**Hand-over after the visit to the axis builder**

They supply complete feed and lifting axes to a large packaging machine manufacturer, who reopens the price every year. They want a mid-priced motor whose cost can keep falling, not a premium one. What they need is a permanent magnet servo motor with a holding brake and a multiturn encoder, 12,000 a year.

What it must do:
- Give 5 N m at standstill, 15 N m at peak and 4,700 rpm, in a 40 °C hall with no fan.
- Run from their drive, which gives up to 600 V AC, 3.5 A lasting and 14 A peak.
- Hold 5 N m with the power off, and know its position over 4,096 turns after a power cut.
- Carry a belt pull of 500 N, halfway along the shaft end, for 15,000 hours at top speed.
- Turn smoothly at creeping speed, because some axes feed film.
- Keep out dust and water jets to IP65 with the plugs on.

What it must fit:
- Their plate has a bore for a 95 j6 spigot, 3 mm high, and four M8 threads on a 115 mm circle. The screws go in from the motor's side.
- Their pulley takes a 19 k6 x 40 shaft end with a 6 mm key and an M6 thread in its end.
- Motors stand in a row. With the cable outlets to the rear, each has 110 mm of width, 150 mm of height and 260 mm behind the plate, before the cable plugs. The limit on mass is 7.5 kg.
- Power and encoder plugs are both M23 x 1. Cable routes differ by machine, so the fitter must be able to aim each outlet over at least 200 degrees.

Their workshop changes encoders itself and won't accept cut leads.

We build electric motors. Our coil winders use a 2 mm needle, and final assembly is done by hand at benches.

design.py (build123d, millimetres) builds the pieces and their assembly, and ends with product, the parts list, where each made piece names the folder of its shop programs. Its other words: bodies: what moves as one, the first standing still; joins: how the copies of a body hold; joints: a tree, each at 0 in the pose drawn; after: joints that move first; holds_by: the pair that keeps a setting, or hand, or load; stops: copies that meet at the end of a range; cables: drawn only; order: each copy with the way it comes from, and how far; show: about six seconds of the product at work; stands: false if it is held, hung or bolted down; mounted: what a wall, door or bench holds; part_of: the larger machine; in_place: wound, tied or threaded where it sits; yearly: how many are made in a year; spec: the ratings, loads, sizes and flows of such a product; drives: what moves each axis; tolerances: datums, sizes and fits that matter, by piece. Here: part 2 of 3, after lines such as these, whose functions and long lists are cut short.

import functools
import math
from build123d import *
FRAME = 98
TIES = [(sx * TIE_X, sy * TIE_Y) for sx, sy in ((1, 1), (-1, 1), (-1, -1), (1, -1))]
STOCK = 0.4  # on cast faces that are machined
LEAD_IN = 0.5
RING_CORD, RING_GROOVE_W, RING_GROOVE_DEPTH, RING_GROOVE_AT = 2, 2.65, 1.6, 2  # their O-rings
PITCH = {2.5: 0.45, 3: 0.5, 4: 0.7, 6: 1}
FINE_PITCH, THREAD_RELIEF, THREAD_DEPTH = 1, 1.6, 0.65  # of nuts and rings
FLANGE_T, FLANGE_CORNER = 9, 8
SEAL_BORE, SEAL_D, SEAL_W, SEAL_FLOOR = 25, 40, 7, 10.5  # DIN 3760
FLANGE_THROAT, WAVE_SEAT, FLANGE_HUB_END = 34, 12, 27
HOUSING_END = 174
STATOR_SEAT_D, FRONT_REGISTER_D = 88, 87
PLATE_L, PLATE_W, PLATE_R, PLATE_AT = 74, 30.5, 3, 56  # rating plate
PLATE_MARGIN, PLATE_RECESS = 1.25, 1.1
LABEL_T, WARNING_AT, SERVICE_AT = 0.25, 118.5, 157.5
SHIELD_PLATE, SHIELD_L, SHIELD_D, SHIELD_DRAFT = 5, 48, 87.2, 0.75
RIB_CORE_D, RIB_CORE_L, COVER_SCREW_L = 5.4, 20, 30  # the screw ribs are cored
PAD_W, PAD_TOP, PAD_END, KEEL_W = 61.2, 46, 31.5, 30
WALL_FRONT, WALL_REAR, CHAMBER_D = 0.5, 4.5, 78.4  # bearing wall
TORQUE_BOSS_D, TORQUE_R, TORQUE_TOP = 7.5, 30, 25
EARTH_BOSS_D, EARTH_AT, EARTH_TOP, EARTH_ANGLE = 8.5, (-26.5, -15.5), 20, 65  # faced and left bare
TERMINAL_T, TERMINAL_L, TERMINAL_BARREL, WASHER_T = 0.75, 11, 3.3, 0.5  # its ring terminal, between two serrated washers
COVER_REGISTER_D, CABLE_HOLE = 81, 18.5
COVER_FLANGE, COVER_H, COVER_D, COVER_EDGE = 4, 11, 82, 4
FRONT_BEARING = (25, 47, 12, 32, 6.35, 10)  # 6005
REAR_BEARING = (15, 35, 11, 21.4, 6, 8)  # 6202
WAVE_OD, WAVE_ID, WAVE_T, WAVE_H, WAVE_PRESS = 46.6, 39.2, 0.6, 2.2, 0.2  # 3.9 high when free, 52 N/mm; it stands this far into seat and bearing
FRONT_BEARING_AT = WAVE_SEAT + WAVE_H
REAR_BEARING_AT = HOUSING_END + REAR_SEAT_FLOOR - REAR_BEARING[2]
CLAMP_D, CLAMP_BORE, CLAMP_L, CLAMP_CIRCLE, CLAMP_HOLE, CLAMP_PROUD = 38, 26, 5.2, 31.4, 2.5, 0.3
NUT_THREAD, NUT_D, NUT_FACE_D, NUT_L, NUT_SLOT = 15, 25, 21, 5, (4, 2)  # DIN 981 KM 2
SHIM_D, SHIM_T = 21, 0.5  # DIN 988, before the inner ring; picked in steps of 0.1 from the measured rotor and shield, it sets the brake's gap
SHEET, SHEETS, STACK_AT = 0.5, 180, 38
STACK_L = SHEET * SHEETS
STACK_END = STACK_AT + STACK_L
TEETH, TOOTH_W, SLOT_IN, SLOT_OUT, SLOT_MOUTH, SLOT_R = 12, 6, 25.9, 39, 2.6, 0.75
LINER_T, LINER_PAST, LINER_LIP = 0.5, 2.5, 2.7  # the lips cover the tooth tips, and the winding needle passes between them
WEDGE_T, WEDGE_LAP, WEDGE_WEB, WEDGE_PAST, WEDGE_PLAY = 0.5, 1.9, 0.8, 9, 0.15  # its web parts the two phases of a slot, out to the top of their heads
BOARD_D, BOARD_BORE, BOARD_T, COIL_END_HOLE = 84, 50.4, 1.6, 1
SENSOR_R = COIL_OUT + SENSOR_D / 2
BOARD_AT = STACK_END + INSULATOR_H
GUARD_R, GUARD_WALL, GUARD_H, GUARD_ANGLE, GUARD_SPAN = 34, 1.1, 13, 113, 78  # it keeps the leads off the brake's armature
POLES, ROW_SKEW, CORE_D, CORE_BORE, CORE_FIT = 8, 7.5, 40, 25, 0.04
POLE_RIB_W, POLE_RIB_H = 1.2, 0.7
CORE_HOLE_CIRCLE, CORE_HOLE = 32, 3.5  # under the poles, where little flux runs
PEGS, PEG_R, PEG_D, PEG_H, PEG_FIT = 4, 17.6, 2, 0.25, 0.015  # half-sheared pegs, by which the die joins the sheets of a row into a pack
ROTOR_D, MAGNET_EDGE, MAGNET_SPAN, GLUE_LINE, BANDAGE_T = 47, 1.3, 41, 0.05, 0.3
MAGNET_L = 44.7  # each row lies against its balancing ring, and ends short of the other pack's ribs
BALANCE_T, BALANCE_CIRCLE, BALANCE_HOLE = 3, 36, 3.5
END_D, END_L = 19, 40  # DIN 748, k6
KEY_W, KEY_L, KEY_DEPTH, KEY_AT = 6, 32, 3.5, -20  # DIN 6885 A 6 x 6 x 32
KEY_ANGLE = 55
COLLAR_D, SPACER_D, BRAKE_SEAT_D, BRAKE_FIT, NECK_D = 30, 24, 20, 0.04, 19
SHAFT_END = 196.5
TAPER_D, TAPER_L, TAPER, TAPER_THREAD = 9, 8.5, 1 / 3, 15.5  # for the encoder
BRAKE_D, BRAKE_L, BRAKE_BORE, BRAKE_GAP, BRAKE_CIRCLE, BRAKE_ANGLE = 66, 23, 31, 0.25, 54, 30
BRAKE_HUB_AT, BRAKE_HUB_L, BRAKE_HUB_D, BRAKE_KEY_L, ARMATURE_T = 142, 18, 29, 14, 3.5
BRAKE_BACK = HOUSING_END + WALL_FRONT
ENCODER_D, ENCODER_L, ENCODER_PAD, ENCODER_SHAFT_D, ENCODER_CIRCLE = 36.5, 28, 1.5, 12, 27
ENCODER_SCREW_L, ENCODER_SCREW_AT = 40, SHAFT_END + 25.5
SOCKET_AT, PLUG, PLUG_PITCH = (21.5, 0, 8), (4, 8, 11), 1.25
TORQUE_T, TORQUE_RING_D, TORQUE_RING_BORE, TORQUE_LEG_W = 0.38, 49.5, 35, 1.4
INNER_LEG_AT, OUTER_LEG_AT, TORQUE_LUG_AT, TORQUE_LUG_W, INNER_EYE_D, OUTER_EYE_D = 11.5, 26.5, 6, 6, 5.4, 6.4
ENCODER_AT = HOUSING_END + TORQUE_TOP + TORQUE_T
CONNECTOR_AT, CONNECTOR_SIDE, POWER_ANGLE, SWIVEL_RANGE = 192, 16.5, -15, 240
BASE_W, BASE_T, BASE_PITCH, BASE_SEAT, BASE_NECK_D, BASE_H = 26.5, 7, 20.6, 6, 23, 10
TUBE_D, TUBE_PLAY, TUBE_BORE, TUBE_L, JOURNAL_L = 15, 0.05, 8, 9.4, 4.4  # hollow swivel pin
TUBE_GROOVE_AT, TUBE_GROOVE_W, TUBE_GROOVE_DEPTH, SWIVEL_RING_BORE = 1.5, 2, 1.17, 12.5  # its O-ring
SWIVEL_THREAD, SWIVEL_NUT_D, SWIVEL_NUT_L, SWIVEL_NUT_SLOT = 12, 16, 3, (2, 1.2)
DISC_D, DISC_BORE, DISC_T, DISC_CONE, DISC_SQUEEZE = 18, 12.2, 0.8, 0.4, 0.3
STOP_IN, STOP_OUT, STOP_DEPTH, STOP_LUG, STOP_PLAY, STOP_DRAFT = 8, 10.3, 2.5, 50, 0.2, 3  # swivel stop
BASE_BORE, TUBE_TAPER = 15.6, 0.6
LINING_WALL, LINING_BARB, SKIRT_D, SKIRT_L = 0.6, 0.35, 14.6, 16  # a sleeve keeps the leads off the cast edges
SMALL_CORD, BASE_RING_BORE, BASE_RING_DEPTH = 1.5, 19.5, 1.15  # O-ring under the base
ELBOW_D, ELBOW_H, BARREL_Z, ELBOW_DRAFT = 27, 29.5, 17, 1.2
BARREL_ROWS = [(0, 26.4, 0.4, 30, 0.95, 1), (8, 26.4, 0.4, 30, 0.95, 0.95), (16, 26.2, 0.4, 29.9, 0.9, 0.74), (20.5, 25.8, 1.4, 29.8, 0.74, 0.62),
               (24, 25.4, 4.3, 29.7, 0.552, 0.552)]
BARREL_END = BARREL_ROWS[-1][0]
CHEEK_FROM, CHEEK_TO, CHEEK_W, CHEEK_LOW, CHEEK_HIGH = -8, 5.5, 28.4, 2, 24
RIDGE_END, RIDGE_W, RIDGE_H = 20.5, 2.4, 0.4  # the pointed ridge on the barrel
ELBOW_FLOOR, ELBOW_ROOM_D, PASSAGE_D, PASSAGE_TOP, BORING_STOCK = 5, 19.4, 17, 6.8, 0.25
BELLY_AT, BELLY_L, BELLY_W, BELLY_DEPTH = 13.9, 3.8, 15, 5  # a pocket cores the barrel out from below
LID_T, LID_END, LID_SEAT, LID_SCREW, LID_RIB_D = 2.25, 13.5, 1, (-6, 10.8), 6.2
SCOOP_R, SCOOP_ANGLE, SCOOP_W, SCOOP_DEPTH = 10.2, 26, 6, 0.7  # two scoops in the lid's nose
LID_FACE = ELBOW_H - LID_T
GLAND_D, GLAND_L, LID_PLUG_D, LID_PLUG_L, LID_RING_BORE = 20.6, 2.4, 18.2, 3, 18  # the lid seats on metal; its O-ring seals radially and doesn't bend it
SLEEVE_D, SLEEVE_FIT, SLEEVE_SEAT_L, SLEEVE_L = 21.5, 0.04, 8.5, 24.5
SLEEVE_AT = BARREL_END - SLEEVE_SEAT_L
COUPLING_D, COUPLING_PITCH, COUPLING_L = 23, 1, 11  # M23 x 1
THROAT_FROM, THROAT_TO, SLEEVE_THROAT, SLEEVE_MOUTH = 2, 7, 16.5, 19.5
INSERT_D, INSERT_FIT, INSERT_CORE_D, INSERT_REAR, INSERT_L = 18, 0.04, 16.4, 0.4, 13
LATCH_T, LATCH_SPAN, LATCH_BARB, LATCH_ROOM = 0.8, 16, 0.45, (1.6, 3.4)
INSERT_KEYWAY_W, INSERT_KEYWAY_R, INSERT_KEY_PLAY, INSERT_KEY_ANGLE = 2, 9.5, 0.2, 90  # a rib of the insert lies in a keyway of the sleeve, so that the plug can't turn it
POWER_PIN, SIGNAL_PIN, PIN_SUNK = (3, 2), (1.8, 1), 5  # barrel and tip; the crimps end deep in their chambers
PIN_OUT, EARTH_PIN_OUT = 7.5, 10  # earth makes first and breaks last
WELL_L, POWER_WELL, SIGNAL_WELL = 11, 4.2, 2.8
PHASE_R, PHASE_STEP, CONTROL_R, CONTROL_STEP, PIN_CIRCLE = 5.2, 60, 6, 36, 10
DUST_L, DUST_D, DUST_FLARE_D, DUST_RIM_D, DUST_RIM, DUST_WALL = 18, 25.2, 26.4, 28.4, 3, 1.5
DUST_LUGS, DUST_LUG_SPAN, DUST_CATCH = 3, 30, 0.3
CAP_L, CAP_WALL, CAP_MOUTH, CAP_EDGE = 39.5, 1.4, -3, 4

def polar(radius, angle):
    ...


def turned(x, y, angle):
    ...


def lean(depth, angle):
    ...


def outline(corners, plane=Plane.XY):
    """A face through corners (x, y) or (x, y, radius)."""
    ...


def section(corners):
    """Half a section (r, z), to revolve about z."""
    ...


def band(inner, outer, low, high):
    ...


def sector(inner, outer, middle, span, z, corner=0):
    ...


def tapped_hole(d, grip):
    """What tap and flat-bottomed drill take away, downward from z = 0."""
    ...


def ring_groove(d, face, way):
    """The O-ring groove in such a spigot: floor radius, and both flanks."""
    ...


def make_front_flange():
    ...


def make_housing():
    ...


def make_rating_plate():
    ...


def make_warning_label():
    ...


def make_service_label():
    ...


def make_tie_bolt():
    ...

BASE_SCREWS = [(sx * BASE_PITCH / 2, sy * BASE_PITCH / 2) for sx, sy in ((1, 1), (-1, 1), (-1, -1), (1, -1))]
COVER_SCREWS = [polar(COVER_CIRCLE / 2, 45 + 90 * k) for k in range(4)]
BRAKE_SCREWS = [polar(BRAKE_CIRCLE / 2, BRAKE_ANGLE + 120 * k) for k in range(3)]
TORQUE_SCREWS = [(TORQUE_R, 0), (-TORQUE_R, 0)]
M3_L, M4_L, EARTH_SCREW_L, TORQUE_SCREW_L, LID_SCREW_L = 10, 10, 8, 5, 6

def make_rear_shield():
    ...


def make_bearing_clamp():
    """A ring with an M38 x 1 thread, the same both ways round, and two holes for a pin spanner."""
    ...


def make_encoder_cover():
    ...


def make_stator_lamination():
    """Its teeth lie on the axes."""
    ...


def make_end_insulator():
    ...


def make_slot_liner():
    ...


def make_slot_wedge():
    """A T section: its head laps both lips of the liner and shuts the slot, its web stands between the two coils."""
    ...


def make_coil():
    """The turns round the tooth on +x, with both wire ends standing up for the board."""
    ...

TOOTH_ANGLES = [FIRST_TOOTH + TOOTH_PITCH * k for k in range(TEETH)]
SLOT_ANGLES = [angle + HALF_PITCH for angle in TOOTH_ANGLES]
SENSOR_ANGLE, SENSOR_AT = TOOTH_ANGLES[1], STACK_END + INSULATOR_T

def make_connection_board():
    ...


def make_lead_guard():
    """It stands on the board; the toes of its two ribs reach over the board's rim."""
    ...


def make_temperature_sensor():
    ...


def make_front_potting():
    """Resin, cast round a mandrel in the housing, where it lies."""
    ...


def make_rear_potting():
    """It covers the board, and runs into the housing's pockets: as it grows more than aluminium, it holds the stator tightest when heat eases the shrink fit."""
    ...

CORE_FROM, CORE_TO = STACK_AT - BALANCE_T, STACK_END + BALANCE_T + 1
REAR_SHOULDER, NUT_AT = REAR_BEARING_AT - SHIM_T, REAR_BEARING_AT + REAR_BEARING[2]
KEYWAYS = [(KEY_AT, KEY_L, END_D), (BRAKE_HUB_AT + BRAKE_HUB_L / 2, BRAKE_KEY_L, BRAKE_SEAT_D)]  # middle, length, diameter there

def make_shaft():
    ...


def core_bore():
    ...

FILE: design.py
PEG_PLACES = [polar(PEG_R, 180 / POLES + k * 360 / PEGS) for k in range(PEGS)]


def rotor_outline():
    with BuildSketch() as rim:
        Circle(CORE_D / 2)
        with PolarLocations(CORE_D / 2, POLES, 180 / POLES):
            RectangleRounded(2 * POLE_RIB_H, POLE_RIB_W, 0.3)
    return rim.sketch


def make_rotor_lamination():
    """Ribs between the poles space the magnets; the tab lies half the skew off a pole, so that sheets turned over make the second row."""
    with BuildPart() as lamination:
        with BuildSketch():
            add(rotor_outline())
            add(core_bore(), mode=Mode.SUBTRACT)
            with PolarLocations(CORE_HOLE_CIRCLE / 2, POLES):
                Circle(CORE_HOLE / 2, mode=Mode.SUBTRACT)
        extrude(amount=SHEET)
        with Locations(*PEG_PLACES):
            Cylinder(PEG_D / 2, PEG_H, align=(Align.CENTER, Align.CENTER, Align.MAX))
        with Locations(*[(x, y, SHEET) for x, y in PEG_PLACES]):
            Hole((PEG_D - PEG_FIT) / 2, PEG_H)
    return lamination.part


def make_magnet():
    inner = CORE_D / 2 + GLUE_LINE
    with BuildPart() as magnet:
        with BuildSketch():
            with BuildLine():
                seat = CenterArc((0, 0), inner, -MAGNET_SPAN / 2, MAGNET_SPAN)
                crown = ThreePointArc(polar(inner + MAGNET_EDGE, -MAGNET_SPAN / 2), (ROTOR_D / 2, 0), polar(inner + MAGNET_EDGE, MAGNET_SPAN / 2))
                for end in (0, 1):
                    Line(seat @ end, crown @ end)
            make_face()
        extrude(amount=MAGNET_L)
    return magnet.part


def make_balancing_ring():
    with BuildPart() as ring:
        with BuildSketch():
            Circle(ROTOR_D / 2)
            Circle(CORE_BORE / 2, mode=Mode.SUBTRACT)
            with PolarLocations(BALANCE_CIRCLE / 2, POLES):  # for balancing putty
                Circle(BALANCE_HOLE / 2, mode=Mode.SUBTRACT)
        extrude(amount=BALANCE_T)
    return ring.part


def tube(inner_d, outer_d, length):
    with BuildPart() as piece:
        revolve(band(inner_d / 2, outer_d / 2, 0, length), Axis.Z)
    return piece.part


def make_bandage():
    return tube(ROTOR_D + GLUE_LINE, ROTOR_D + 2 * BANDAGE_T, STACK_L + 2 * BALANCE_T)


def cap_outline(z, grow):
    """The shaft end with its key, as the soft cap spans it."""
    r, crest = END_D / 2 + grow, KEY_W / 2 + 1 + grow
    centre = END_D / 2 + KEY_W - KEY_DEPTH + 0.9 + grow - crest
    slope = math.degrees(math.asin((r - crest) / centre))
    with BuildSketch(Plane.XY.offset(z)) as face:
        with BuildLine():
            round_part = CenterArc((0, 0), r, 180 - slope, 180 + 2 * slope)
            over_key = CenterArc((0, centre), crest, slope, 180 - 2 * slope)
            Line(round_part @ 1, over_key @ 0)
            Line(over_key @ 1, round_part @ 0)
        make_face()
    return face.sketch


def cap_room():
    with BuildPart() as room:
        loft([cap_outline(0, 0), cap_outline(CAP_L - 1.6, -0.35)], ruled=True)
        fillet(room.edges().group_by(Axis.Z)[-1], CAP_EDGE - 1.4)
    return room.part


def make_shaft_cap():
    """Mouth at z = 0."""
    with BuildPart() as cap:
        loft([cap_outline(0, CAP_WALL), cap_outline(CAP_L, CAP_WALL - 0.35)], ruled=True)
        fillet(cap.edges().group_by(Axis.Z)[-1], CAP_EDGE)
        add(cap_room(), mode=Mode.SUBTRACT)
        with Locations((0, 0, CAP_L + 2.6)):  # the dimple at the tip
            Sphere(3, mode=Mode.SUBTRACT)
    return cap.part


# ---------------------------------------------------------------- encoder's torque plate

INNER_EYE = (-math.sqrt((ENCODER_CIRCLE / 2) ** 2 - INNER_LEG_AT**2), INNER_LEG_AT)
OUTER_EYE = (OUTER_LEG_AT, -math.sqrt(TORQUE_R**2 - OUTER_LEG_AT**2))
TORQUE_ANGLE = -math.degrees(math.atan2(OUTER_EYE[1], OUTER_EYE[0]))
TORQUE_HOLES = [(turned(*eye, angle), d) for eye, d in ((INNER_EYE, 2.9), (OUTER_EYE, 3.4)) for angle in (0, 180)]


def torque_plate_outline():
    """The inner legs lie along x and carry the encoder; the outer legs lie along y and are screwed to the shield."""
    with BuildSketch() as plate:
        Circle(TORQUE_RING_D / 2)
        Circle(TORQUE_RING_BORE / 2, mode=Mode.SUBTRACT)
        with PolarLocations(0, 2):
            with Locations(INNER_EYE):
                Circle(INNER_EYE_D / 2)
                Rectangle(TORQUE_RING_BORE / 2 - INNER_EYE[0] - 2, TORQUE_LEG_W, align=(Align.MIN, Align.CENTER))
            with Locations(OUTER_EYE):
                Circle(OUTER_EYE_D / 2)
                Rectangle(TORQUE_LEG_W, TORQUE_LUG_AT - OUTER_EYE[1], align=(Align.CENTER, Align.MIN))
            with Locations((OUTER_LEG_AT + TORQUE_LEG_W / 2, TORQUE_LUG_AT)):
                Rectangle(OUTER_LEG_AT - TORQUE_RING_BORE / 2, TORQUE_LUG_W, align=(Align.MAX, Align.MIN))
        corners = [v for v in plate.vertices() if len({round(e.tangent_at(v).X ** 2, 3) for e in plate.edges() if e.distance_to(v) < 1e-6}) > 1]
        fillet(corners, 0.6)
    return plate.sketch


def make_torque_plate():
    with BuildPart() as plate:
        with BuildSketch():
            add(torque_plate_outline())
            for at, d in TORQUE_HOLES:
                with Locations(at):
                    Circle(d / 2, mode=Mode.SUBTRACT)
        extrude(amount=TORQUE_T)
    return plate.part


# ---------------------------------------------------------------- connectors

TUBE_R = (TUBE_D - TUBE_PLAY) / 2
TUBE_END, JOURNAL_END = BASE_H + TUBE_L, BASE_H + JOURNAL_L
TUBE_CUT = [(SWIVEL_THREAD / 2 - LEAD_IN, TUBE_END), (SWIVEL_THREAD / 2, TUBE_END - LEAD_IN), (SWIVEL_THREAD / 2, JOURNAL_END), (TUBE_R - 0.3, JOURNAL_END),
            (TUBE_R, JOURNAL_END - 0.3), (TUBE_R, BASE_H), (BASE_NECK_D / 2 + 0.5, BASE_H)]
TUBE_GROOVE = (TUBE_D / 2 - TUBE_GROOVE_DEPTH, BASE_H + TUBE_GROOVE_AT, BASE_H + TUBE_GROOVE_AT + TUBE_GROOVE_W)
TUBE_RELIEF = (SWIVEL_THREAD / 2 - THREAD_DEPTH, JOURNAL_END, JOURNAL_END + THREAD_RELIEF)
SWIVEL_NUT_AT = BASE_H + ELBOW_FLOOR + DISC_T + DISC_CONE - DISC_SQUEEZE


@functools.cache
def base_casting():
    neck, journal, end = BASE_H + STOCK, TUBE_R + STOCK, SWIVEL_THREAD / 2 + STOCK
    with BuildPart() as base:
        with BuildSketch():
            RectangleRounded(BASE_W, BASE_W, 2.5)
        extrude(amount=BASE_T, taper=1.5)
        revolve(section([(0, BASE_T), (BASE_NECK_D / 2 + 0.1, BASE_T), (BASE_NECK_D / 2 - 0.1, neck), (journal, neck), (journal - 0.2, JOURNAL_END + STOCK),
                         (end + 0.1, JOURNAL_END + STOCK), (end - 0.1, TUBE_END), (0, TUBE_END)]), Axis.Z)
        revolve(section([(0, 0), (BASE_BORE / 2, 0), (BASE_BORE / 2 - 0.45, BASE_T, 1), (TUBE_BORE / 2 + TUBE_TAPER, BASE_T, 1),
                         (TUBE_BORE / 2, TUBE_END), (0, TUBE_END)]), Axis.Z, mode=Mode.SUBTRACT)
        revolve(band(BASE_RING_BORE / 2 - 0.1, BASE_RING_BORE / 2 + SMALL_CORD + 0.4, 0, BASE_RING_DEPTH), Axis.Z, mode=Mode.SUBTRACT)
        extrude(sector(STOP_IN, STOP_OUT, 0, SWIVEL_RANGE + STOP_LUG, neck), amount=STOP_DEPTH + STOCK, dir=(0, 0, -1), taper=STOP_DRAFT, mode=Mode.SUBTRACT)
        with BuildSketch(Plane.XY.offset(BASE_SEAT)):  # seats of the screw heads
            with GridLocations(BASE_PITCH + 4, BASE_PITCH + 4, 2, 2):
                RectangleRounded(10, 10, 3)
        extrude(amount=BASE_T - BASE_SEAT, mode=Mode.SUBTRACT)
        with Locations(*BASE_SCREWS):
            Cone(1.85, 1.6, BASE_SEAT, align=(Align.CENTER, Align.CENTER, Align.MIN), mode=Mode.SUBTRACT)
    return base.part


def make_connector_base():
    with BuildPart() as base:
        add(base_casting())
        revolve(section([*TUBE_CUT, (TUBE_CUT[-1][0], TUBE_END)]), Axis.Z, mode=Mode.SUBTRACT)
        for floor, low, high in (TUBE_GROOVE, TUBE_RELIEF):
            revolve(band(floor, TUBE_R + 1, low, high), Axis.Z, mode=Mode.SUBTRACT)
    return base.part


LINING_NECK = TUBE_END - BASE_T
LINING_END = LINING_NECK + 0.8
LINING_TIP = TUBE_BORE / 2 - 0.02
LINING_BORE = [(LINING_TIP - LINING_WALL, LINING_END), (LINING_TIP + TUBE_TAPER - LINING_WALL, -0.8, 1.2), (SKIRT_D / 2 - 1.05, -0.8, 0.4), (SKIRT_D / 2 - 0.8, -SKIRT_L)]


def make_lead_sleeve():
    """Its barb catches over the swivel pin; its skirt, under z = 0, lines the base and the shield's hole."""
    with BuildPart() as sleeve:
        revolve(section([*LINING_BORE, (SKIRT_D / 2, -SKIRT_L), (SKIRT_D / 2 - 0.25, 0, 1.1), (LINING_TIP + TUBE_TAPER, 0, 0.8), (LINING_TIP, LINING_NECK + 0.05),
                         (LINING_TIP + LINING_BARB, LINING_NECK + 0.05), (LINING_TIP - 0.1, LINING_END)]), Axis.Z)
    return sleeve.part


def barrel_section(x, width, bottom, top, full_below, full_above):
    """Four quarter curves, which lean in from the parting for draft."""
    with BuildSketch(Plane.YZ.offset(x)) as face:
        with BuildLine():
            for z, full in ((bottom, full_below), (top, full_above)):
                rise = (z - BARREL_Z) * full
                for y in (-width / 2, width / 2):
                    side = y - math.copysign(lean(abs(rise), ELBOW_DRAFT), y)
                    Bezier((y, BARREL_Z), (side, BARREL_Z + rise), (side * full, z), (0, z))
        make_face()
    return face.sketch


LID_SCREWS = [(LID_SCREW[0], side * LID_SCREW[1]) for side in (-1, 1)]


@functools.cache
def elbow_skin():
    """Elbow and lid as one body: the swivel's axis is z, the barrel points along +x."""
    r = ELBOW_D / 2
    with BuildPart() as cheeks:
        for reach in (CHEEK_HIGH - BARREL_Z, CHEEK_LOW - BARREL_Z):
            with BuildSketch(Plane.XY.offset(BARREL_Z)):
                with Locations(((CHEEK_FROM + CHEEK_TO) / 2, 0)):
                    RectangleRounded(CHEEK_TO - CHEEK_FROM, CHEEK_W, 2)
            extrude(amount=reach, taper=ELBOW_DRAFT)
        extrude(outline([(CHEEK_FROM - 1, 0), (CHEEK_TO + 1, 0), (CHEEK_TO + 1, CHEEK_HIGH - 0.2, 9), (CHEEK_FROM - 1, CHEEK_HIGH - 0.2)], Plane.XZ),
                amount=CHEEK_W, both=True, mode=Mode.INTERSECT)
    with BuildPart() as skin:
        loft([barrel_section(*row) for row in BARREL_ROWS])
        with Locations((0, 0, ELBOW_H)):
            Box(100, 100, 5, align=(Align.CENTER, Align.CENTER, Align.MIN), mode=Mode.SUBTRACT)
        revolve(section([(0, 0), (BASE_NECK_D / 2, 0), (r - lean(BARREL_Z - 3, ELBOW_DRAFT), 3, 5), (r, BARREL_Z),
                         (r - lean(ELBOW_H - BARREL_Z, ELBOW_DRAFT), ELBOW_H, 1.5), (0, ELBOW_H)]), Axis.Z)
        add(cheeks.part)
        for reach in (LID_FACE + LID_SEAT - BARREL_Z, CHEEK_LOW + 0.5 - BARREL_Z):  # the ribs under the lid's screws
            with BuildSketch(Plane.XY.offset(BARREL_Z)):
                with Locations(*LID_SCREWS):
                    Circle(LID_RIB_D / 2)
            extrude(amount=reach, taper=ELBOW_DRAFT)
    return skin.part


def lead_in_core(d, mouth, way):
    """The mouth of a core for a seat that is bored to d: the boring leaves 0.3 of its cone as a lead-in."""
    r = d / 2 - BORING_STOCK
    return [(0, mouth), (d / 2 + 0.3, mouth), (r, mouth + way * (0.3 + BORING_STOCK) / lean(1, 30))]


@functools.cache
def elbow_room():
    r, floor = ELBOW_ROOM_D / 2, LID_FACE - GLAND_L + BORING_STOCK
    with BuildPart() as room:
        revolve(section([*lead_in_core(GLAND_D, LID_FACE, -1), (GLAND_D / 2 - BORING_STOCK - 0.1, floor), (r, floor),
                         (r - lean(floor - ELBOW_FLOOR, ELBOW_DRAFT), ELBOW_FLOOR, 0.25), (0, ELBOW_FLOOR)]), Axis.Z)
    return room.part


BARREL_AXIS = Plane((0, 0, BARREL_Z), x_dir=(0, 1, 0), z_dir=(1, 0, 0))


@functools.cache
def barrel_core():
    """The slide that hollows the barrel; its flat top stays under the lid's O-ring."""
    with BuildPart() as core:
        revolve(section([(0, 0), (PASSAGE_D / 2 - 0.4, 0), (PASSAGE_D / 2, SLEEVE_AT + STOCK), (0, SLEEVE_AT + STOCK)]), Axis.Z)
        extrude(outline([(PASSAGE_TOP - 0.4, 0), (PASSAGE_D, 0), (PASSAGE_D, SLEEVE_AT + STOCK), (PASSAGE_TOP, SLEEVE_AT + STOCK)], Plane.YZ),
                amount=PASSAGE_D, both=True, mode=Mode.SUBTRACT)
        revolve(section([*lead_in_core(SLEEVE_D, BARREL_END, -1), (SLEEVE_D / 2 - 2 * BORING_STOCK, SLEEVE_AT + STOCK), (0, SLEEVE_AT + STOCK)]), Axis.Z)
    return BARREL_AXIS.location * core.part


@functools.cache
def elbow_casting():
    with BuildPart() as elbow:
        add(elbow_skin())
        with Locations((LID_END, 0, LID_FACE)):
            Box(50, 50, 10, align=(Align.MAX, Align.CENTER, Align.MIN), mode=Mode.SUBTRACT)
        extrude(outline([(LID_END + 0.2, -0.4), (RIDGE_END, -RIDGE_W / 2), (RIDGE_END, RIDGE_W / 2), (LID_END + 0.2, 0.4)], Plane.XY.offset(ELBOW_H - 0.2)), amount=RIDGE_H + 0.2, dir=(0, 0, 1))
        add(elbow_room(), mode=Mode.SUBTRACT)
        add(barrel_core(), mode=Mode.SUBTRACT)
        revolve(section([*lead_in_core(TUBE_D, 0, 1), (TUBE_D / 2 - BORING_STOCK - 0.2, ELBOW_FLOOR), (0, ELBOW_FLOOR)]), Axis.Z, mode=Mode.SUBTRACT)
        with BuildSketch():
            with Locations((BELLY_AT, 0)):
                SlotOverall(BELLY_W, BELLY_L, rotation=90)
        extrude(amount=BELLY_DEPTH, taper=4, mode=Mode.SUBTRACT)
        extrude(sector(STOP_IN + STOP_PLAY, STOP_OUT - STOP_PLAY, 0, STOP_LUG, 0), amount=STOP_DEPTH - STOP_PLAY, dir=(0, 0, -1), taper=STOP_DRAFT)
    return elbow.part


def make_connector_elbow():
    with BuildPart() as elbow:
        add(elbow_casting())
        with Locations((0, 0, ELBOW_FLOOR)):
            Hole(TUBE_D / 2, ELBOW_FLOOR)
        with Locations((0, 0, LID_FACE)):
            Hole(GLAND_D / 2, GLAND_L)
        with BuildSketch(BARREL_AXIS.offset(SLEEVE_AT)):
            Circle(SLEEVE_D / 2)
        extrude(amount=SLEEVE_SEAT_L, mode=Mode.SUBTRACT)
        with Locations(*[(x, y, LID_FACE) for x, y in LID_SCREWS]):
            add(tapped_hole(2.5, LID_GRIP), mode=Mode.SUBTRACT)
    return elbow.part


LID_GRIP = LID_SCREW_L - LID_SEAT


def lid_hollow():
    r, end = LID_PLUG_D / 2 - 1.4, LID_FACE - LID_PLUG_L
    with BuildPart() as hollow:
        revolve(section([(0, end), (r, end), (r - 0.3, LID_FACE + 0.4, 0.8), (0, LID_FACE + 0.4)]), Axis.Z)
    return hollow.part


def make_connector_lid():
    """It lies where it does on the elbow."""
    r, end = LID_PLUG_D / 2, LID_FACE - LID_PLUG_L
    with BuildPart() as lid:
        add(elbow_skin())
        with Locations((LID_END - 0.2, 0, LID_FACE)):
            Box(50, 50, 10, align=(Align.MAX, Align.CENTER, Align.MIN), mode=Mode.INTERSECT)
        revolve(section([(0, LID_FACE), (r + 0.03, LID_FACE), (r - 0.03, end + LEAD_IN), (r - 0.3, end), (0, end)]), Axis.Z)  # the plug that carries the O-ring
        add(lid_hollow(), mode=Mode.SUBTRACT)
        with BuildSketch(Plane.XY.offset(ELBOW_H - SCOOP_DEPTH)):
            with PolarLocations(SCOOP_R, 2, 180 - SCOOP_ANGLE, 4 * SCOOP_ANGLE):
                RectangleRounded(SCOOP_W, SCOOP_W, 1, align=(Align.MIN, Align.CENTER))
        extrude(amount=SCOOP_DEPTH, mode=Mode.SUBTRACT)
        with BuildSketch(Plane.XY.offset(LID_FACE + LID_SEAT)):  # seats of the screw heads, open to the side
            for x, y in LID_SCREWS:
                SlotCenterPoint((1.2 * x, 1.2 * y), (x, y), 5.4)
        extrude(amount=LID_T, mode=Mode.SUBTRACT)
        with Locations(*[(x, y, LID_FACE + LID_SEAT) for x, y in LID_SCREWS]):
            Hole(1.35, LID_SEAT)
    return lid.part


COUPLING_FROM = SLEEVE_L - COUPLING_L
SLEEVE_COLLAR_END = COUPLING_FROM - 2.5
SLEEVE_RELIEF_D = COUPLING_D - 1.5
SLEEVE_OUTSIDE = [((SLEEVE_D + SLEEVE_FIT) / 2 - 0.3, 0), ((SLEEVE_D + SLEEVE_FIT) / 2, 0.8), ((SLEEVE_D + SLEEVE_FIT) / 2, SLEEVE_SEAT_L + 0.2), (COUPLING_D / 2 - 0.2, SLEEVE_SEAT_L + 0.9),
                  (COUPLING_D / 2 - 0.2, SLEEVE_COLLAR_END), (SLEEVE_RELIEF_D / 2, SLEEVE_COLLAR_END), (SLEEVE_RELIEF_D / 2, COUPLING_FROM),
                  (COUPLING_D / 2, COUPLING_FROM), (COUPLING_D / 2, SLEEVE_L - 0.7), (COUPLING_D / 2 - 0.7, SLEEVE_L)]
SLEEVE_FRONT_BORE = [(SLEEVE_MOUTH / 2 + 0.3, SLEEVE_L), (SLEEVE_MOUTH / 2, SLEEVE_L - 0.3), (SLEEVE_MOUTH / 2, INSERT_L + 1.5), (INSERT_D / 2, INSERT_L + 0.5),
                     (INSERT_D / 2, THROAT_TO), (SLEEVE_THROAT / 2, THROAT_TO)]
SLEEVE_REAR_BORE = [(INSERT_D / 2 + 0.3, 0), (INSERT_D / 2, 0.3), (INSERT_D / 2, THROAT_FROM), (SLEEVE_THROAT / 2, THROAT_FROM)]


def make_connector_sleeve():
    with BuildPart() as sleeve:
        revolve(section([*SLEEVE_OUTSIDE, *SLEEVE_FRONT_BORE, *SLEEVE_REAR_BORE[::-1]]), Axis.Z)
        Box(INSERT_KEYWAY_R, INSERT_KEYWAY_W, SLEEVE_L, align=(Align.MIN, Align.CENTER, Align.MIN), mode=Mode.SUBTRACT)
    return sleeve.part


DUST_DEPTH = DUST_L - 2.3
DUST_PARTING = DUST_L - DUST_RIM / 2


def make_dust_cap():
    """Mouth at z = 0; three lugs catch behind the thread, and their ramps let go at a pull."""
    crest, lug_at = COUPLING_D / 2, DUST_DEPTH - COUPLING_L - 0.6
    with BuildPart() as cap:
        revolve(section([(COUPLING_D / 2 + 0.2, 0), (DUST_D / 2, 0), (DUST_D / 2 + 0.2, DUST_L / 2), (DUST_FLARE_D / 2, DUST_L - DUST_RIM),
                         (DUST_RIM_D / 2, DUST_L - DUST_RIM, 0.6), (DUST_RIM_D / 2 + 0.05, DUST_PARTING), (DUST_RIM_D / 2, DUST_L, 0.8), (COUPLING_D / 2, DUST_L),
                         (COUPLING_D / 2 - 0.3, DUST_DEPTH + DUST_WALL), (0, DUST_DEPTH + DUST_WALL), (0, DUST_DEPTH), (crest + 0.05, DUST_DEPTH)]), Axis.Z)
        lug = section([(crest + 0.3, lug_at + 0.9), (crest - DUST_CATCH, lug_at + 0.3), (crest - DUST_CATCH, lug_at - 0.3), (crest + 0.3, lug_at - 2.1)])
        for k in range(DUST_LUGS):
            revolve(lug.rotate(Axis.Z, k * 360 / DUST_LUGS), Axis.Z, DUST_LUG_SPAN)
    return cap.part


# ---------------------------------------------------------------- bought parts

# M23 x 1 receptacles to IEC 61984: the phases above, earth in the middle, the low-voltage contacts together below
POWER_PINS = [polar(PHASE_R, 90 + PHASE_STEP * k) for k in (-1, 0, 1)]  # U, V, W
EARTH_PIN = (0, 0)
CONTROL_PINS = [polar(CONTROL_R, 270 + CONTROL_STEP * (k - 1.5)) for k in range(4)]  # temperature sensor and brake
ENCODER_PINS = [polar(PIN_CIRCLE / 2, 45 * k) for k in range(1, 9)] + [(-1.6, 0), (1.6, 0)]  # the middle two are spare


def contact_insert(chambers):
    """Its collar seats before the sleeve's throat; two latches catch behind it, and are pressed back through the open elbow to take it out."""
    core, collar, catch = INSERT_CORE_D / 2, (INSERT_D + INSERT_FIT) / 2, THROAT_FROM - 0.05
    with BuildPart() as insert:
        revolve(section([(0, INSERT_REAR), (core, INSERT_REAR), (core, THROAT_TO), (collar - 0.3, THROAT_TO), (collar, THROAT_TO + 0.3), (collar, INSERT_L), (0, INSERT_L)]), Axis.Z)
        with BuildSketch():
            with PolarLocations(core, 2):
                Rectangle(2 * LATCH_ROOM[0], LATCH_ROOM[1])
        extrude(amount=THROAT_TO, mode=Mode.SUBTRACT)
        latch = section([(core - LATCH_T, INSERT_REAR), (core - 0.1, INSERT_REAR), (core + LATCH_BARB, catch - 0.3), (core + LATCH_BARB, catch), (core, catch),
                         (core, THROAT_TO), (core - LATCH_T, THROAT_TO)])
        for angle in (0, 180):
            revolve(latch.rotate(Axis.Z, angle - LATCH_SPAN / 2), Axis.Z, LATCH_SPAN)
        flank, crest = (INSERT_KEYWAY_W - INSERT_KEY_PLAY) / 2, INSERT_KEYWAY_R - INSERT_KEY_PLAY
        side = [(flank - LEAD_IN, INSERT_REAR), (flank, THROAT_FROM), (flank, INSERT_L)]
        rib = outline([(-y, z) for y, z in side[::-1]] + side, Plane.YZ.offset(crest))
        extrude(rib.rotate(Axis.Z, INSERT_KEY_ANGLE), amount=crest - core + LEAD_IN, dir=(*polar(-1, INSERT_KEY_ANGLE), 0))
        for places, (d, _) in chambers:
            with Locations(*places):
                Hole(d / 2)
    return insert.part


def make_power_insert():
    with BuildPart() as insert:
        add(contact_insert([([*POWER_PINS, EARTH_PIN], POWER_PIN), (CONTROL_PINS, SIGNAL_PIN)]))
        with BuildSketch(Plane.XY.offset(INSERT_L)):
            Circle(INSERT_CORE_D / 2)
            with Locations((0, INSERT_CORE_D / 2)):  # the key that the cable's plug finds
                Rectangle(2, 1.2)
            for places, d in (([*POWER_PINS, EARTH_PIN], POWER_WELL), (CONTROL_PINS, SIGNAL_WELL)):
                with Locations(*places):
                    Circle(d / 2, mode=Mode.SUBTRACT)
        extrude(amount=WELL_L)
    return insert.part


def make_encoder_insert():
    with BuildPart() as insert:
        add(contact_insert([(ENCODER_PINS, SIGNAL_PIN)]))
        with Locations((0, SLEEVE_THROAT / 2 - 1, INSERT_L)):  # the key that the cable's plug finds
            Box(2, 1.4, WELL_L, align=(Align.CENTER, Align.CENTER, Align.MIN))
    return insert.part


def contact_pin(barrel, tip, out=PIN_OUT):
    with BuildPart() as pin:
        revolve(section([(0, PIN_SUNK), (barrel / 2, PIN_SUNK), (barrel / 2, INSERT_L), (tip / 2, INSERT_L), (tip / 2, INSERT_L + out, 0.4 * tip), (0, INSERT_L + out)]), Axis.Z)
    return pin.part


def make_power_pin():
    return contact_pin(*POWER_PIN)


def make_earth_pin():
    return contact_pin(*POWER_PIN, EARTH_PIN_OUT)


def make_signal_pin():
    return contact_pin(*SIGNAL_PIN)


BRAKE_THREAD = 8


def make_brake_magnet():
    """Its back, at z = 0, lies on the shield's wall; the potted coil lies between its two poles."""
    with BuildPart() as brake:
        revolve(section([(BRAKE_BORE / 2, 0), (BRAKE_D / 2, 0, 0.5), (BRAKE_D / 2, -BRAKE_L),
                         (BRAKE_D / 2 - 4, -BRAKE_L), (BRAKE_D / 2 - 4, 1 - BRAKE_L), (BRAKE_BORE / 2 + 6, 1 - BRAKE_L), (BRAKE_BORE / 2 + 6, -BRAKE_L), (BRAKE_BORE / 2, -BRAKE_L)]), Axis.Z)
        with Locations(*BRAKE_SCREWS):
            Hole(2, BRAKE_THREAD)
    return brake.part


def make_brake_shim():
    return tube(REAR_BEARING[0] + 0.1, SHIM_D, SHIM_T)

def make_brake_hub():
    """Hub, flat spring and armature."""
    face = BRAKE_BACK - BRAKE_L - BRAKE_GAP - BRAKE_HUB_AT
    back = face - ARMATURE_T
    with BuildPart() as hub:
        revolve(section([(BRAKE_SEAT_D / 2 + LEAD_IN, 0), (BRAKE_HUB_D / 2, 0), (BRAKE_HUB_D / 2, back - 3.5), (BRAKE_D / 2 - 4, back - 3.5), (BRAKE_D / 2 - 4, back - 0.5),
                         (BRAKE_D / 2 - 8, back - 0.5), (BRAKE_D / 2 - 8, back), (BRAKE_D / 2, back), (BRAKE_D / 2, face), (BRAKE_BORE / 2 + 1, face), (BRAKE_BORE / 2 + 1, back),
                         (BRAKE_HUB_D / 2, back), (BRAKE_HUB_D / 2, BRAKE_HUB_L), (BRAKE_SEAT_D / 2, BRAKE_HUB_L), (BRAKE_SEAT_D / 2, LEAD_IN)]), Axis.Z)
        Box(KEY_W, BRAKE_SEAT_D / 2 + 2.8, BRAKE_HUB_L, align=(Align.CENTER, Align.MIN, Align.MIN), mode=Mode.SUBTRACT)  # DIN 6885 keyway
    return hub.part


ENCODER_SCREWS = [turned(*INNER_EYE, TORQUE_ANGLE + angle) for angle in (0, 180)]
ENCODER_THREAD = 7


def make_encoder_body():
    r, bore, end = ENCODER_D / 2, ENCODER_SHAFT_D / 2 + 0.05, ENCODER_PAD + ENCODER_L
    with BuildPart() as body:
        revolve(section([(bore, ENCODER_PAD), (r, ENCODER_PAD), (r, end, 1.5), (bore + 3, end), (bore, end - 2)]), Axis.Z)
        with Locations(*ENCODER_SCREWS):
            Cylinder(INNER_EYE_D / 2, ENCODER_PAD, align=(Align.CENTER, Align.CENTER, Align.MIN))
            Hole(1.25, ENCODER_THREAD)
        with Locations((SOCKET_AT[0] - 1, SOCKET_AT[1], SOCKET_AT[2])):  # socket, open upward
            Box(PLUG[0] + 4, PLUG[1], PLUG[2] + 2)
        with Locations((SOCKET_AT[0], SOCKET_AT[1] - PLUG[1] / 2 + 2, SOCKET_AT[2])):
            add(make_encoder_plug(), mode=Mode.SUBTRACT)
    return body.part


def make_encoder_plug():
    with BuildPart() as plug:
        Box(*PLUG, align=(Align.CENTER, Align.MIN, Align.CENTER))
        with Locations((PLUG[0] / 2, 0, 2)):  # key
            Box(1, PLUG[1], 1.5, align=(Align.CENTER, Align.MIN, Align.CENTER))
    return plug.part


def make_encoder_shaft():
    """z = 0 at the mouth of the motor shaft's taper."""
    end, deep = ENCODER_SCREW_AT - SHAFT_END, TAPER_L - 1
    with BuildPart() as shaft:
        revolve(section([(2.15, -deep), ((TAPER_D - TAPER * deep) / 2, -deep), ((TAPER_D + TAPER) / 2, 1), (ENCODER_SHAFT_D / 2, 1), (ENCODER_SHAFT_D / 2, end), (2.15, end)]), Axis.Z)
    return shaft.part


def inner_ring(bore, outside, width, land, ball, balls):
    with BuildPart() as ring:
        revolve(section([(bore / 2, 0, 0.6), (land / 2, 0), (land / 2, width), (bore / 2, width, 0.6)]), Axis.Z)
        with Locations((0, 0, width / 2)):
            Torus((bore + outside) / 4, ball / 2 + 0.02, mode=Mode.SUBTRACT)
    return ring.part


def outer_ring(bore, outside, width, land, ball, balls):
    """With its balls, their cage and both shields."""
    rim, lip, race = outside / 2 - (land - bore) / 2, land / 2 + 0.05, (bore + outside) / 4
    with BuildPart() as ring:
        revolve(section([(lip, 0.3), (rim, 0.3), (rim, 0), (outside / 2, 0, 0.6), (outside / 2, width, 0.6), (rim, width), (rim, width - 0.3), (lip, width - 0.3),
                         (lip, width - 1), (rim, width - 1), (rim, 1), (lip, 1)]), Axis.Z)
        with Locations((0, 0, width / 2)), PolarLocations(race, balls):
            Sphere(ball / 2, rotation=(0, 90, 0))
        revolve(band(race - 0.2 * ball, race + 0.2 * ball, 1.5, width / 2 + 1), Axis.Z)
    return ring.part


def make_front_inner_ring():
    return inner_ring(*FRONT_BEARING)


def make_front_outer_ring():
    return outer_ring(*FRONT_BEARING)


def make_rear_inner_ring():
    return inner_ring(*REAR_BEARING)


def make_rear_outer_ring():
    return outer_ring(*REAR_BEARING)


def make_wave_spring():
    wave = (WAVE_H - WAVE_T) / 2 + WAVE_PRESS
    rims = [Edge.make_spline([(*polar(d / 2, a), wave + polar(wave, 3 * a)[0]) for a in range(0, 360, 10)], periodic=True) for d in (WAVE_ID, WAVE_OD)]
    with BuildPart() as spring:
        extrude(Face.make_surface_from_curves(*rims), amount=WAVE_T, dir=(0, 0, 1))
    return spring.part


SEAL_RIM, SEAL_CASE_AT, SEAL_CASE_T = 17.3, 2.5, 0.8


def make_shaft_seal():
    """z = 0 is its outer face."""
    r, back = SEAL_BORE / 2, SEAL_CASE_AT + SEAL_CASE_T
    with BuildPart() as seal:
        revolve(section([(SEAL_RIM, 0, 0.5), (SEAL_D / 2, 0, 0.6), (SEAL_D / 2, SEAL_W, 0.5), (SEAL_RIM, SEAL_W), (SEAL_RIM, back + 1), (r + 2.4, back + 1), (r + 2, SEAL_W - 0.4),
                         (r + 1, SEAL_W - 0.4), (r, SEAL_W - 1.4), (r, SEAL_W - 1.8), (r + 1, back), (SEAL_RIM, back)]), Axis.Z)
    return seal.part


def make_seal_case():
    return tube(SEAL_BORE + 1, 2 * SEAL_RIM, SEAL_CASE_T)


def o_ring(bore, cord):
    with BuildPart() as ring:
        Torus((bore + cord) / 2, cord / 2)
    return ring.part


FLANGE_RING_BORE, SHIELD_RING_BORE, COVER_RING_BORE = 83, 84, 77


def make_flange_o_ring():
    return o_ring(FLANGE_RING_BORE, RING_CORD)


def make_shield_o_ring():
    return o_ring(SHIELD_RING_BORE, RING_CORD)


def make_cover_o_ring():
    return o_ring(COVER_RING_BORE, RING_CORD)


def make_base_o_ring():
    return o_ring(BASE_RING_BORE, SMALL_CORD)


def make_swivel_o_ring():
    return o_ring(SWIVEL_RING_BORE, SMALL_CORD)


def make_lid_o_ring():
    return o_ring(LID_RING_BORE, SMALL_CORD)


def make_swivel_spring():
    with BuildPart() as disc:
        revolve(section([(DISC_D / 2, 0), (DISC_D / 2, DISC_T), (DISC_BORE / 2, DISC_T + DISC_CONE), (DISC_BORE / 2, DISC_CONE)]), Axis.Z)
    return disc.part


def make_swivel_nut():
    r, rim, (wide, deep) = SWIVEL_THREAD / 2, SWIVEL_NUT_D / 2, SWIVEL_NUT_SLOT
    with BuildPart() as nut:
        revolve(section([(r, 0), (rim, 0), (rim, SWIVEL_NUT_L - 0.3), (rim - 0.3, SWIVEL_NUT_L), (r, SWIVEL_NUT_L)]), Axis.Z)
        with Locations((0, 0, SWIVEL_NUT_L)):
            Box(SWIVEL_NUT_D, wide, 2 * deep, mode=Mode.SUBTRACT)
    return nut.part


def make_bearing_nut():
    r, rim, face, (wide, deep) = NUT_THREAD / 2, NUT_D / 2, NUT_FACE_D / 2, NUT_SLOT
    with BuildPart() as nut:
        revolve(section([(r, 0), (face, 0), (rim, lean(rim - face, 30)), (rim, NUT_L), (r, NUT_L)]), Axis.Z)
        with PolarLocations(rim, 4):
            Box(2 * deep, wide, 2 * NUT_L, mode=Mode.SUBTRACT)
    return nut.part


def parallel_key(length):
    with BuildPart() as key:
        with BuildSketch():
            SlotOverall(length, KEY_W)
        extrude(amount=KEY_W)
        chamfer(key.edges().group_by(Axis.Z)[0] + key.edges().group_by(Axis.Z)[-1], 0.3)
    return key.part


def make_shaft_key():
    return parallel_key(KEY_L)


def make_brake_key():
    return parallel_key(BRAKE_KEY_L)


def make_earth_terminal():
    with BuildPart() as terminal:
        with BuildSketch():
            Circle(4)
            Rectangle(7, 2.8, align=(Align.MIN, Align.CENTER))
            Circle(2.15, mode=Mode.SUBTRACT)
        extrude(amount=TERMINAL_T)
        with BuildSketch(Plane.YZ.offset(TERMINAL_L)):
            with Locations((0, TERMINAL_BARREL / 2)):
                Circle(TERMINAL_BARREL / 2)
                Circle(TERMINAL_BARREL / 2 - TERMINAL_T, mode=Mode.SUBTRACT)
        extrude(amount=-4.8)
    return terminal.part


def make_earth_washer():
    with BuildPart() as washer:
        with BuildSketch():
            Circle(4)
            Circle(2.15, mode=Mode.SUBTRACT)
            with PolarLocations(4, 11):
                Rectangle(2, 0.4, mode=Mode.SUBTRACT)
        extrude(amount=WASHER_T)
    return washer.part


def socket_screw(d, length, head_d, head_h, key, button=False):
    crown = [(head_d / 2, 0.15 * head_h), (0.4 * head_d, 0.65 * head_h, head_h), (0.25 * head_d, head_h)] if button else [(head_d / 2, head_h, 0.1 * d)]
    with BuildPart() as screw:
        revolve(section([(0, -length), (0.38 * d, -length), (d / 2, 0.12 * d - length), (d / 2, 0), (head_d / 2, 0), *crown, (0, head_h)]), Axis.Z)
        with BuildSketch(Plane.XY.offset(head_h)):
            RegularPolygon(key / 2, 6, major_radius=False)
        extrude(amount=-0.55 * head_h, mode=Mode.SUBTRACT)
    return screw.part


def make_m2_5_screw():
    return socket_screw(2.5, LID_SCREW_L, 4.7, 1.4, 1.5, button=True)


def make_m3_screw():
    return socket_screw(3, M3_L, 5.7, 1.65, 2, button=True)


def make_torque_screw():
    return socket_screw(3, TORQUE_SCREW_L, 5.7, 1.65, 2, button=True)


def make_cover_screw():
    return socket_screw(3, COVER_SCREW_L, 5.7, 1.65, 2, button=True)


def make_m4_screw():
    return socket_screw(4, M4_L, 7, 4, 3)


def make_earth_screw():
    return socket_screw(4, EARTH_SCREW_L, 7.6, 2.2, 2.5, button=True)


def make_encoder_screw():
    return socket_screw(4, ENCODER_SCREW_L, 7, 4, 3)


# ---------------------------------------------------------------- assembly

MOTOR = Plane((0, 0, FRAME / 2), x_dir=(0, 1, 0), z_dir=(1, 0, 0)).location
FLIP = Rot(180, 0, 0)


def station(z, angle=0, x=0, y=0):
    return MOTOR * Pos(x, y, z) * Rot(0, 0, angle)


def groove_middle(d, face, way):
    return sum(ring_groove(d, face, way)[1:]) / 2


def label_place(z, depth):
    return MOTOR * Plane((depth - FRAME / 2, 0, z), x_dir=(0, 0, 1), z_dir=(-1, 0, 0)).location


def key_place(middle, length, d):
    return station(0, KEY_ANGLE) * Plane((0, d / 2 - KEY_DEPTH, middle), x_dir=(0, 0, 1), z_dir=(0, 1, 0)).location


ROW_ANGLES = [KEY_ANGLE + 90 + side * ROW_SKEW / 2 for side in (-1, 1)]
MAGNET_ANGLES = [row + k * 360 / POLES for row in ROW_ANGLES for k in range(POLES)]


def rotor_place(k):
    """The sheets of the second row are turned over."""
    if k < SHEETS // 2:
        return station(STACK_AT + SHEET * k, ROW_ANGLES[0])
    return station(STACK_AT + SHEET * (k + 1), ROW_ANGLES[1]) * FLIP


PADS = [Pos(CONNECTOR_AT, side * CONNECTOR_SIDE, FRAME / 2 + PAD_TOP) for side in (-1, 1)]  # power, encoder
BASES = [pad * Rot(0, 0, angle) for pad, angle in zip(PADS, (-90, 90))]
ELBOWS = [pad * Pos(0, 0, BASE_H) * Rot(0, 0, angle) for pad, angle in zip(PADS, (POWER_ANGLE, 0))]
BARRELS = [elbow * BARREL_AXIS.offset(SLEEVE_AT).location for elbow in ELBOWS]
SHIELD_END = HOUSING_END + SHIELD_L
PLUG_PLACE = station(ENCODER_AT + SOCKET_AT[2], 0, SOCKET_AT[0], SOCKET_AT[1] - PLUG[1] / 2 + 2)
EARTH_PLACE = station(HOUSING_END + EARTH_TOP + WASHER_T, EARTH_ANGLE, *EARTH_AT)

if __name__ == "__main__":
    stator_sheet, rotor_sheet, insulator, liner, wedge, coil = make_stator_lamination(), make_rotor_lamination(), make_end_insulator(), make_slot_liner(), make_slot_wedge(), make_coil()
    magnet, balancing_ring, tie_bolt, earth_washer = make_magnet(), make_balancing_ring(), make_tie_bolt(), make_earth_washer()
    base, elbow, lid, sleeve, dust_cap, lead_sleeve = make_connector_base(), make_connector_elbow(), make_connector_lid(), make_connector_sleeve(), make_dust_cap(), make_lead_sleeve()
    base_ring, swivel_ring, lid_ring, swivel_spring, swivel_nut = make_base_o_ring(), make_swivel_o_ring(), make_lid_o_ring(), make_swivel_spring(), make_swivel_nut()
    power_pin, signal_pin = make_power_pin(), make_signal_pin()
    m2_5, m3, m4, cover_screw, torque_screw = make_m2_5_screw(), make_m3_screw(), make_m4_screw(), make_cover_screw(), make_torque_screw()
    assembly = Compound(children=[
        station(0) * make_front_flange(),  # Front flange-1
        station(FLANGE_T) * make_housing(),  # Housing-1
        station(HOUSING_END) * make_rear_shield(),  # Rear shield-1
        station(SHIELD_END) * make_encoder_cover(),  # Encoder cover-1
        *[station(HOUSING_END + SHIELD_PLATE, 0, *at) * tie_bolt for at in TIES],  # Tie bolt
        *[station(SHIELD_END + COVER_FLANGE, 0, *at) * cover_screw for at in COVER_SCREWS],  # Cover screw
        station(groove_middle(FRONT_REGISTER_D, FLANGE_T, 1)) * make_flange_o_ring(),  # Flange O-ring-1
        station(groove_middle(STATOR_SEAT_D, HOUSING_END, -1)) * make_shield_o_ring(),  # Shield O-ring-1
        station(groove_middle(COVER_REGISTER_D, SHIELD_END, -1)) * make_cover_o_ring(),  # Cover O-ring-1
        label_place(PLATE_AT, PLATE_RECESS) * make_rating_plate(),  # Rating plate-1
        label_place(WARNING_AT, 0) * make_warning_label(),  # Warning label-1
        label_place(SERVICE_AT, 0) * make_service_label(),  # Service label-1
        station(SEAL_FLOOR - SEAL_W) * make_shaft_seal(),  # Shaft seal-1
        station(SEAL_FLOOR - SEAL_W + SEAL_CASE_AT) * make_seal_case(),  # Seal case-1
        station(WAVE_SEAT - WAVE_PRESS) * make_wave_spring(),  # Wave spring-1
        station(FRONT_BEARING_AT) * make_front_inner_ring(),  # Front bearing inner ring-1
        station(FRONT_BEARING_AT) * make_front_outer_ring(),  # Front bearing outer ring-1
        station(REAR_BEARING_AT) * make_rear_inner_ring(),  # Rear bearing inner ring-1
        station(REAR_BEARING_AT) * make_rear_outer_ring(),  # Rear bearing outer ring-1
        station(REAR_BEARING_AT - CLAMP_L) * make_bearing_clamp(),  # Bearing clamp, thread lock-1
        station(NUT_AT) * make_bearing_nut(),  # Bearing nut, thread lock-1
        *[station(STACK_AT + SHEET * k) * stator_sheet for k in range(SHEETS)],  # Stator lamination
        station(STACK_AT) * FLIP * insulator,  # End insulator-1
        station(STACK_END) * insulator,  # End insulator-2
        *[station(STACK_AT - LINER_PAST, angle) * liner for angle in SLOT_ANGLES],  # Slot liner
        *[station(STACK_AT - WEDGE_PAST, angle) * wedge for angle in SLOT_ANGLES],  # Slot wedge
        *[station(STACK_AT, angle) * coil for angle in TOOTH_ANGLES],  # Stator coil
        station(SENSOR_AT, 0, *polar(SENSOR_R, SENSOR_ANGLE)) * make_temperature_sensor(),  # Temperature sensor-1
        station(BOARD_AT) * make_connection_board(),  # Connection board-1
        station(BOARD_AT + BOARD_T, GUARD_ANGLE) * make_lead_guard(),  # Lead guard-1
        station(0) * make_front_potting(),  # Front potting-1
        station(0) * make_rear_potting(),  # Rear potting-1
        station(0, KEY_ANGLE) * make_shaft(),  # Shaft-1
        key_place(*KEYWAYS[0]) * make_shaft_key(),  # Shaft key-1
        station(CAP_MOUTH, KEY_ANGLE) * Rot(0, 180, 0) * make_shaft_cap(),  # Shaft cap-1
        *[rotor_place(k) * rotor_sheet for k in range(SHEETS)],  # Rotor lamination
        *[station(STACK_AT + k // POLES * (STACK_L - MAGNET_L), angle) * magnet for k, angle in enumerate(MAGNET_ANGLES)],  # Rotor magnet
        *[station(z, row + 180 / POLES) * balancing_ring for z, row in zip((CORE_FROM, STACK_END), ROW_ANGLES)],  # Balancing ring
        station(CORE_FROM) * make_bandage(),  # Rotor bandage-1
        key_place(*KEYWAYS[1]) * make_brake_key(),  # Brake key-1
        station(REAR_SHOULDER) * make_brake_shim(),  # Brake shim-1
        station(BRAKE_HUB_AT, KEY_ANGLE) * make_brake_hub(),  # Brake hub-1
        station(BRAKE_BACK) * make_brake_magnet(),  # Brake magnet-1
        *[station(HOUSING_END + WALL_REAR, 0, *at) * m4 for at in BRAKE_SCREWS],  # Brake screw, thread lock
        EARTH_PLACE * make_earth_terminal(),  # Earth terminal-1
        *[EARTH_PLACE * Pos(0, 0, z) * earth_washer for z in (-WASHER_T, TERMINAL_T)],  # Earth washer
        EARTH_PLACE * Pos(0, 0, TERMINAL_T + WASHER_T) * make_earth_screw(),  # Earth screw-1
        station(HOUSING_END + TORQUE_TOP, TORQUE_ANGLE) * make_torque_plate(),  # Torque plate-1
        *[station(ENCODER_AT, 0, *at) * torque_screw for at in TORQUE_SCREWS],  # Torque plate screw, thread lock
        *[station(ENCODER_AT - TORQUE_T, 0, *at) * FLIP * m2_5 for at in ENCODER_SCREWS],  # Encoder body screw, thread lock
        station(ENCODER_AT) * make_encoder_body(),  # Encoder body-1
        station(SHAFT_END) * make_encoder_shaft(),  # Encoder shaft-1
        station(ENCODER_SCREW_AT) * make_encoder_screw(),  # Encoder screw, thread lock-1
        PLUG_PLACE * make_encoder_plug(),  # Encoder plug-1
        *[place * base for place in BASES],  # Connector base
        *[place * Pos(0, 0, BASE_RING_DEPTH / 2) * base_ring for place in BASES],  # Base O-ring
        *[place * Pos(0, 0, BASE_T) * lead_sleeve for place in BASES],  # Lead sleeve
        *[place * Pos(*at, BASE_SEAT) * m3 for place in BASES for at in BASE_SCREWS],  # Base screw, thread lock
        *[place * Pos(0, 0, sum(TUBE_GROOVE[1:]) / 2) * swivel_ring for place in BASES],  # Swivel O-ring
        *[place * elbow for place in ELBOWS],  # Connector elbow
        *[place * Pos(0, 0, BASE_H + ELBOW_FLOOR - DISC_SQUEEZE / 2) * swivel_spring for place in BASES],  # Swivel spring
        *[place * Pos(0, 0, SWIVEL_NUT_AT) * swivel_nut for place in BASES],  # Swivel nut, thread lock
        *[place * Pos(0, 0, LID_FACE - GLAND_L / 2) * lid_ring for place in ELBOWS],  # Lid O-ring
        *[place * lid for place in ELBOWS],  # Connector lid
        *[place * Pos(*at, LID_FACE + LID_SEAT) * m2_5 for place in ELBOWS for at in LID_SCREWS],  # Lid screw, thread lock
        *[place * Rot(0, 0, INSERT_KEY_ANGLE) * sleeve for place in BARRELS],  # Connector sleeve
        BARRELS[0] * make_power_insert(),  # Power insert-1
        BARRELS[1] * make_encoder_insert(),  # Encoder insert-1
        *[BARRELS[0] * Pos(*at) * power_pin for at in POWER_PINS],  # Power pin
        BARRELS[0] * Pos(*EARTH_PIN) * make_earth_pin(),  # Earth pin-1
        *[place * Pos(*at) * signal_pin for place, pins in zip(BARRELS, (CONTROL_PINS, ENCODER_PINS)) for at in pins],  # Signal pin
        *[place * Pos(0, 0, SLEEVE_L - DUST_DEPTH) * dust_cap for place in BARRELS],  # Dust cap
    ])


def point(place, x=0, y=0, z=0):
    return [round(v, 3) for v in (place * Pos(x, y, z)).position]


def way(place, x=0, y=0, z=1):
    return [round(v, 4) for v in (place * Pos(x, y, z)).position - place.position]


def copies(name, last, first=1):
    return [f"{name}-{k}" for k in range(first, last + 1)]


def put(names, side, travel, **more):
    return {"put": names if isinstance(names, list) else [names], "from": side, "travel": travel, **more}


def bought(name, material, finish, grams, **more):
    return {"bought": name, "material": material, "finish": finish, "grams": grams, **more}


def thread(d, start, end, male=False, pitch=None):
    return {"male": male, "d": d, "pitch": pitch or PITCH[d], "from": list(start), "to": list(end)}


FRONT, REAR, UP, DOWN, NEAR = [-1, 0, 0], [1, 0, 0], [0, 0, 1], [0, 0, -1], [0, -1, 0]
STATOR, CORE, MAGNETS = copies("Stator lamination", SHEETS), copies("Rotor lamination", SHEETS), copies("Rotor magnet", 2 * POLES)
COILS, LINERS, WEDGES = (copies(name, TEETH) for name in ("Stator coil", "Slot liner", "Slot wedge"))
LABELS = ["Rating plate-1", "Warning label-1", "Service label-1"]
KEY_SIDE = way(station(0, KEY_ANGLE), 0, 1, 0)
CONNECTORS = ["power connector", "encoder connector"]
INSERTS = ["Power insert-1", "Encoder insert-1"]
PINS = [[*copies("Power pin", 3), "Earth pin-1", *copies("Signal pin", 4)], copies("Signal pin", 14, 5)]
PACKS = [CORE[:SHEETS // 2], CORE[SHEETS // 2:][::-1]]
POTTING = ["Front potting-1", "Rear potting-1"]


def to_pin(k, pin):
    """A lead's way up through a swivel and over into its contact's chamber."""
    a, b = pin
    place, top = PADS[k] * Rot(0, 0, (POWER_ANGLE, 0)[k]), BASE_T + LINING_END
    crest = max(b, -2)
    bend_end = BASE_H + BARREL_Z + crest - top - 0.4 * b
    return [*[["frame", point(place, -0.4 * b, 0.4 * a, z), UP] for z in (BASE_T - SKIRT_L, top)],
            *[[CONNECTORS[k], point(BARRELS[k], a, high, z), way(BARRELS[k])] for high, z in ((crest, bend_end - SLEEVE_AT), (b, 0), (b, PIN_SUNK))]]


LOOP_OUT, LOOP_BACK, LOOP_FROM, LOOP_TO = (-28, 19.5), (-CONNECTOR_SIDE, 29), 200, 210
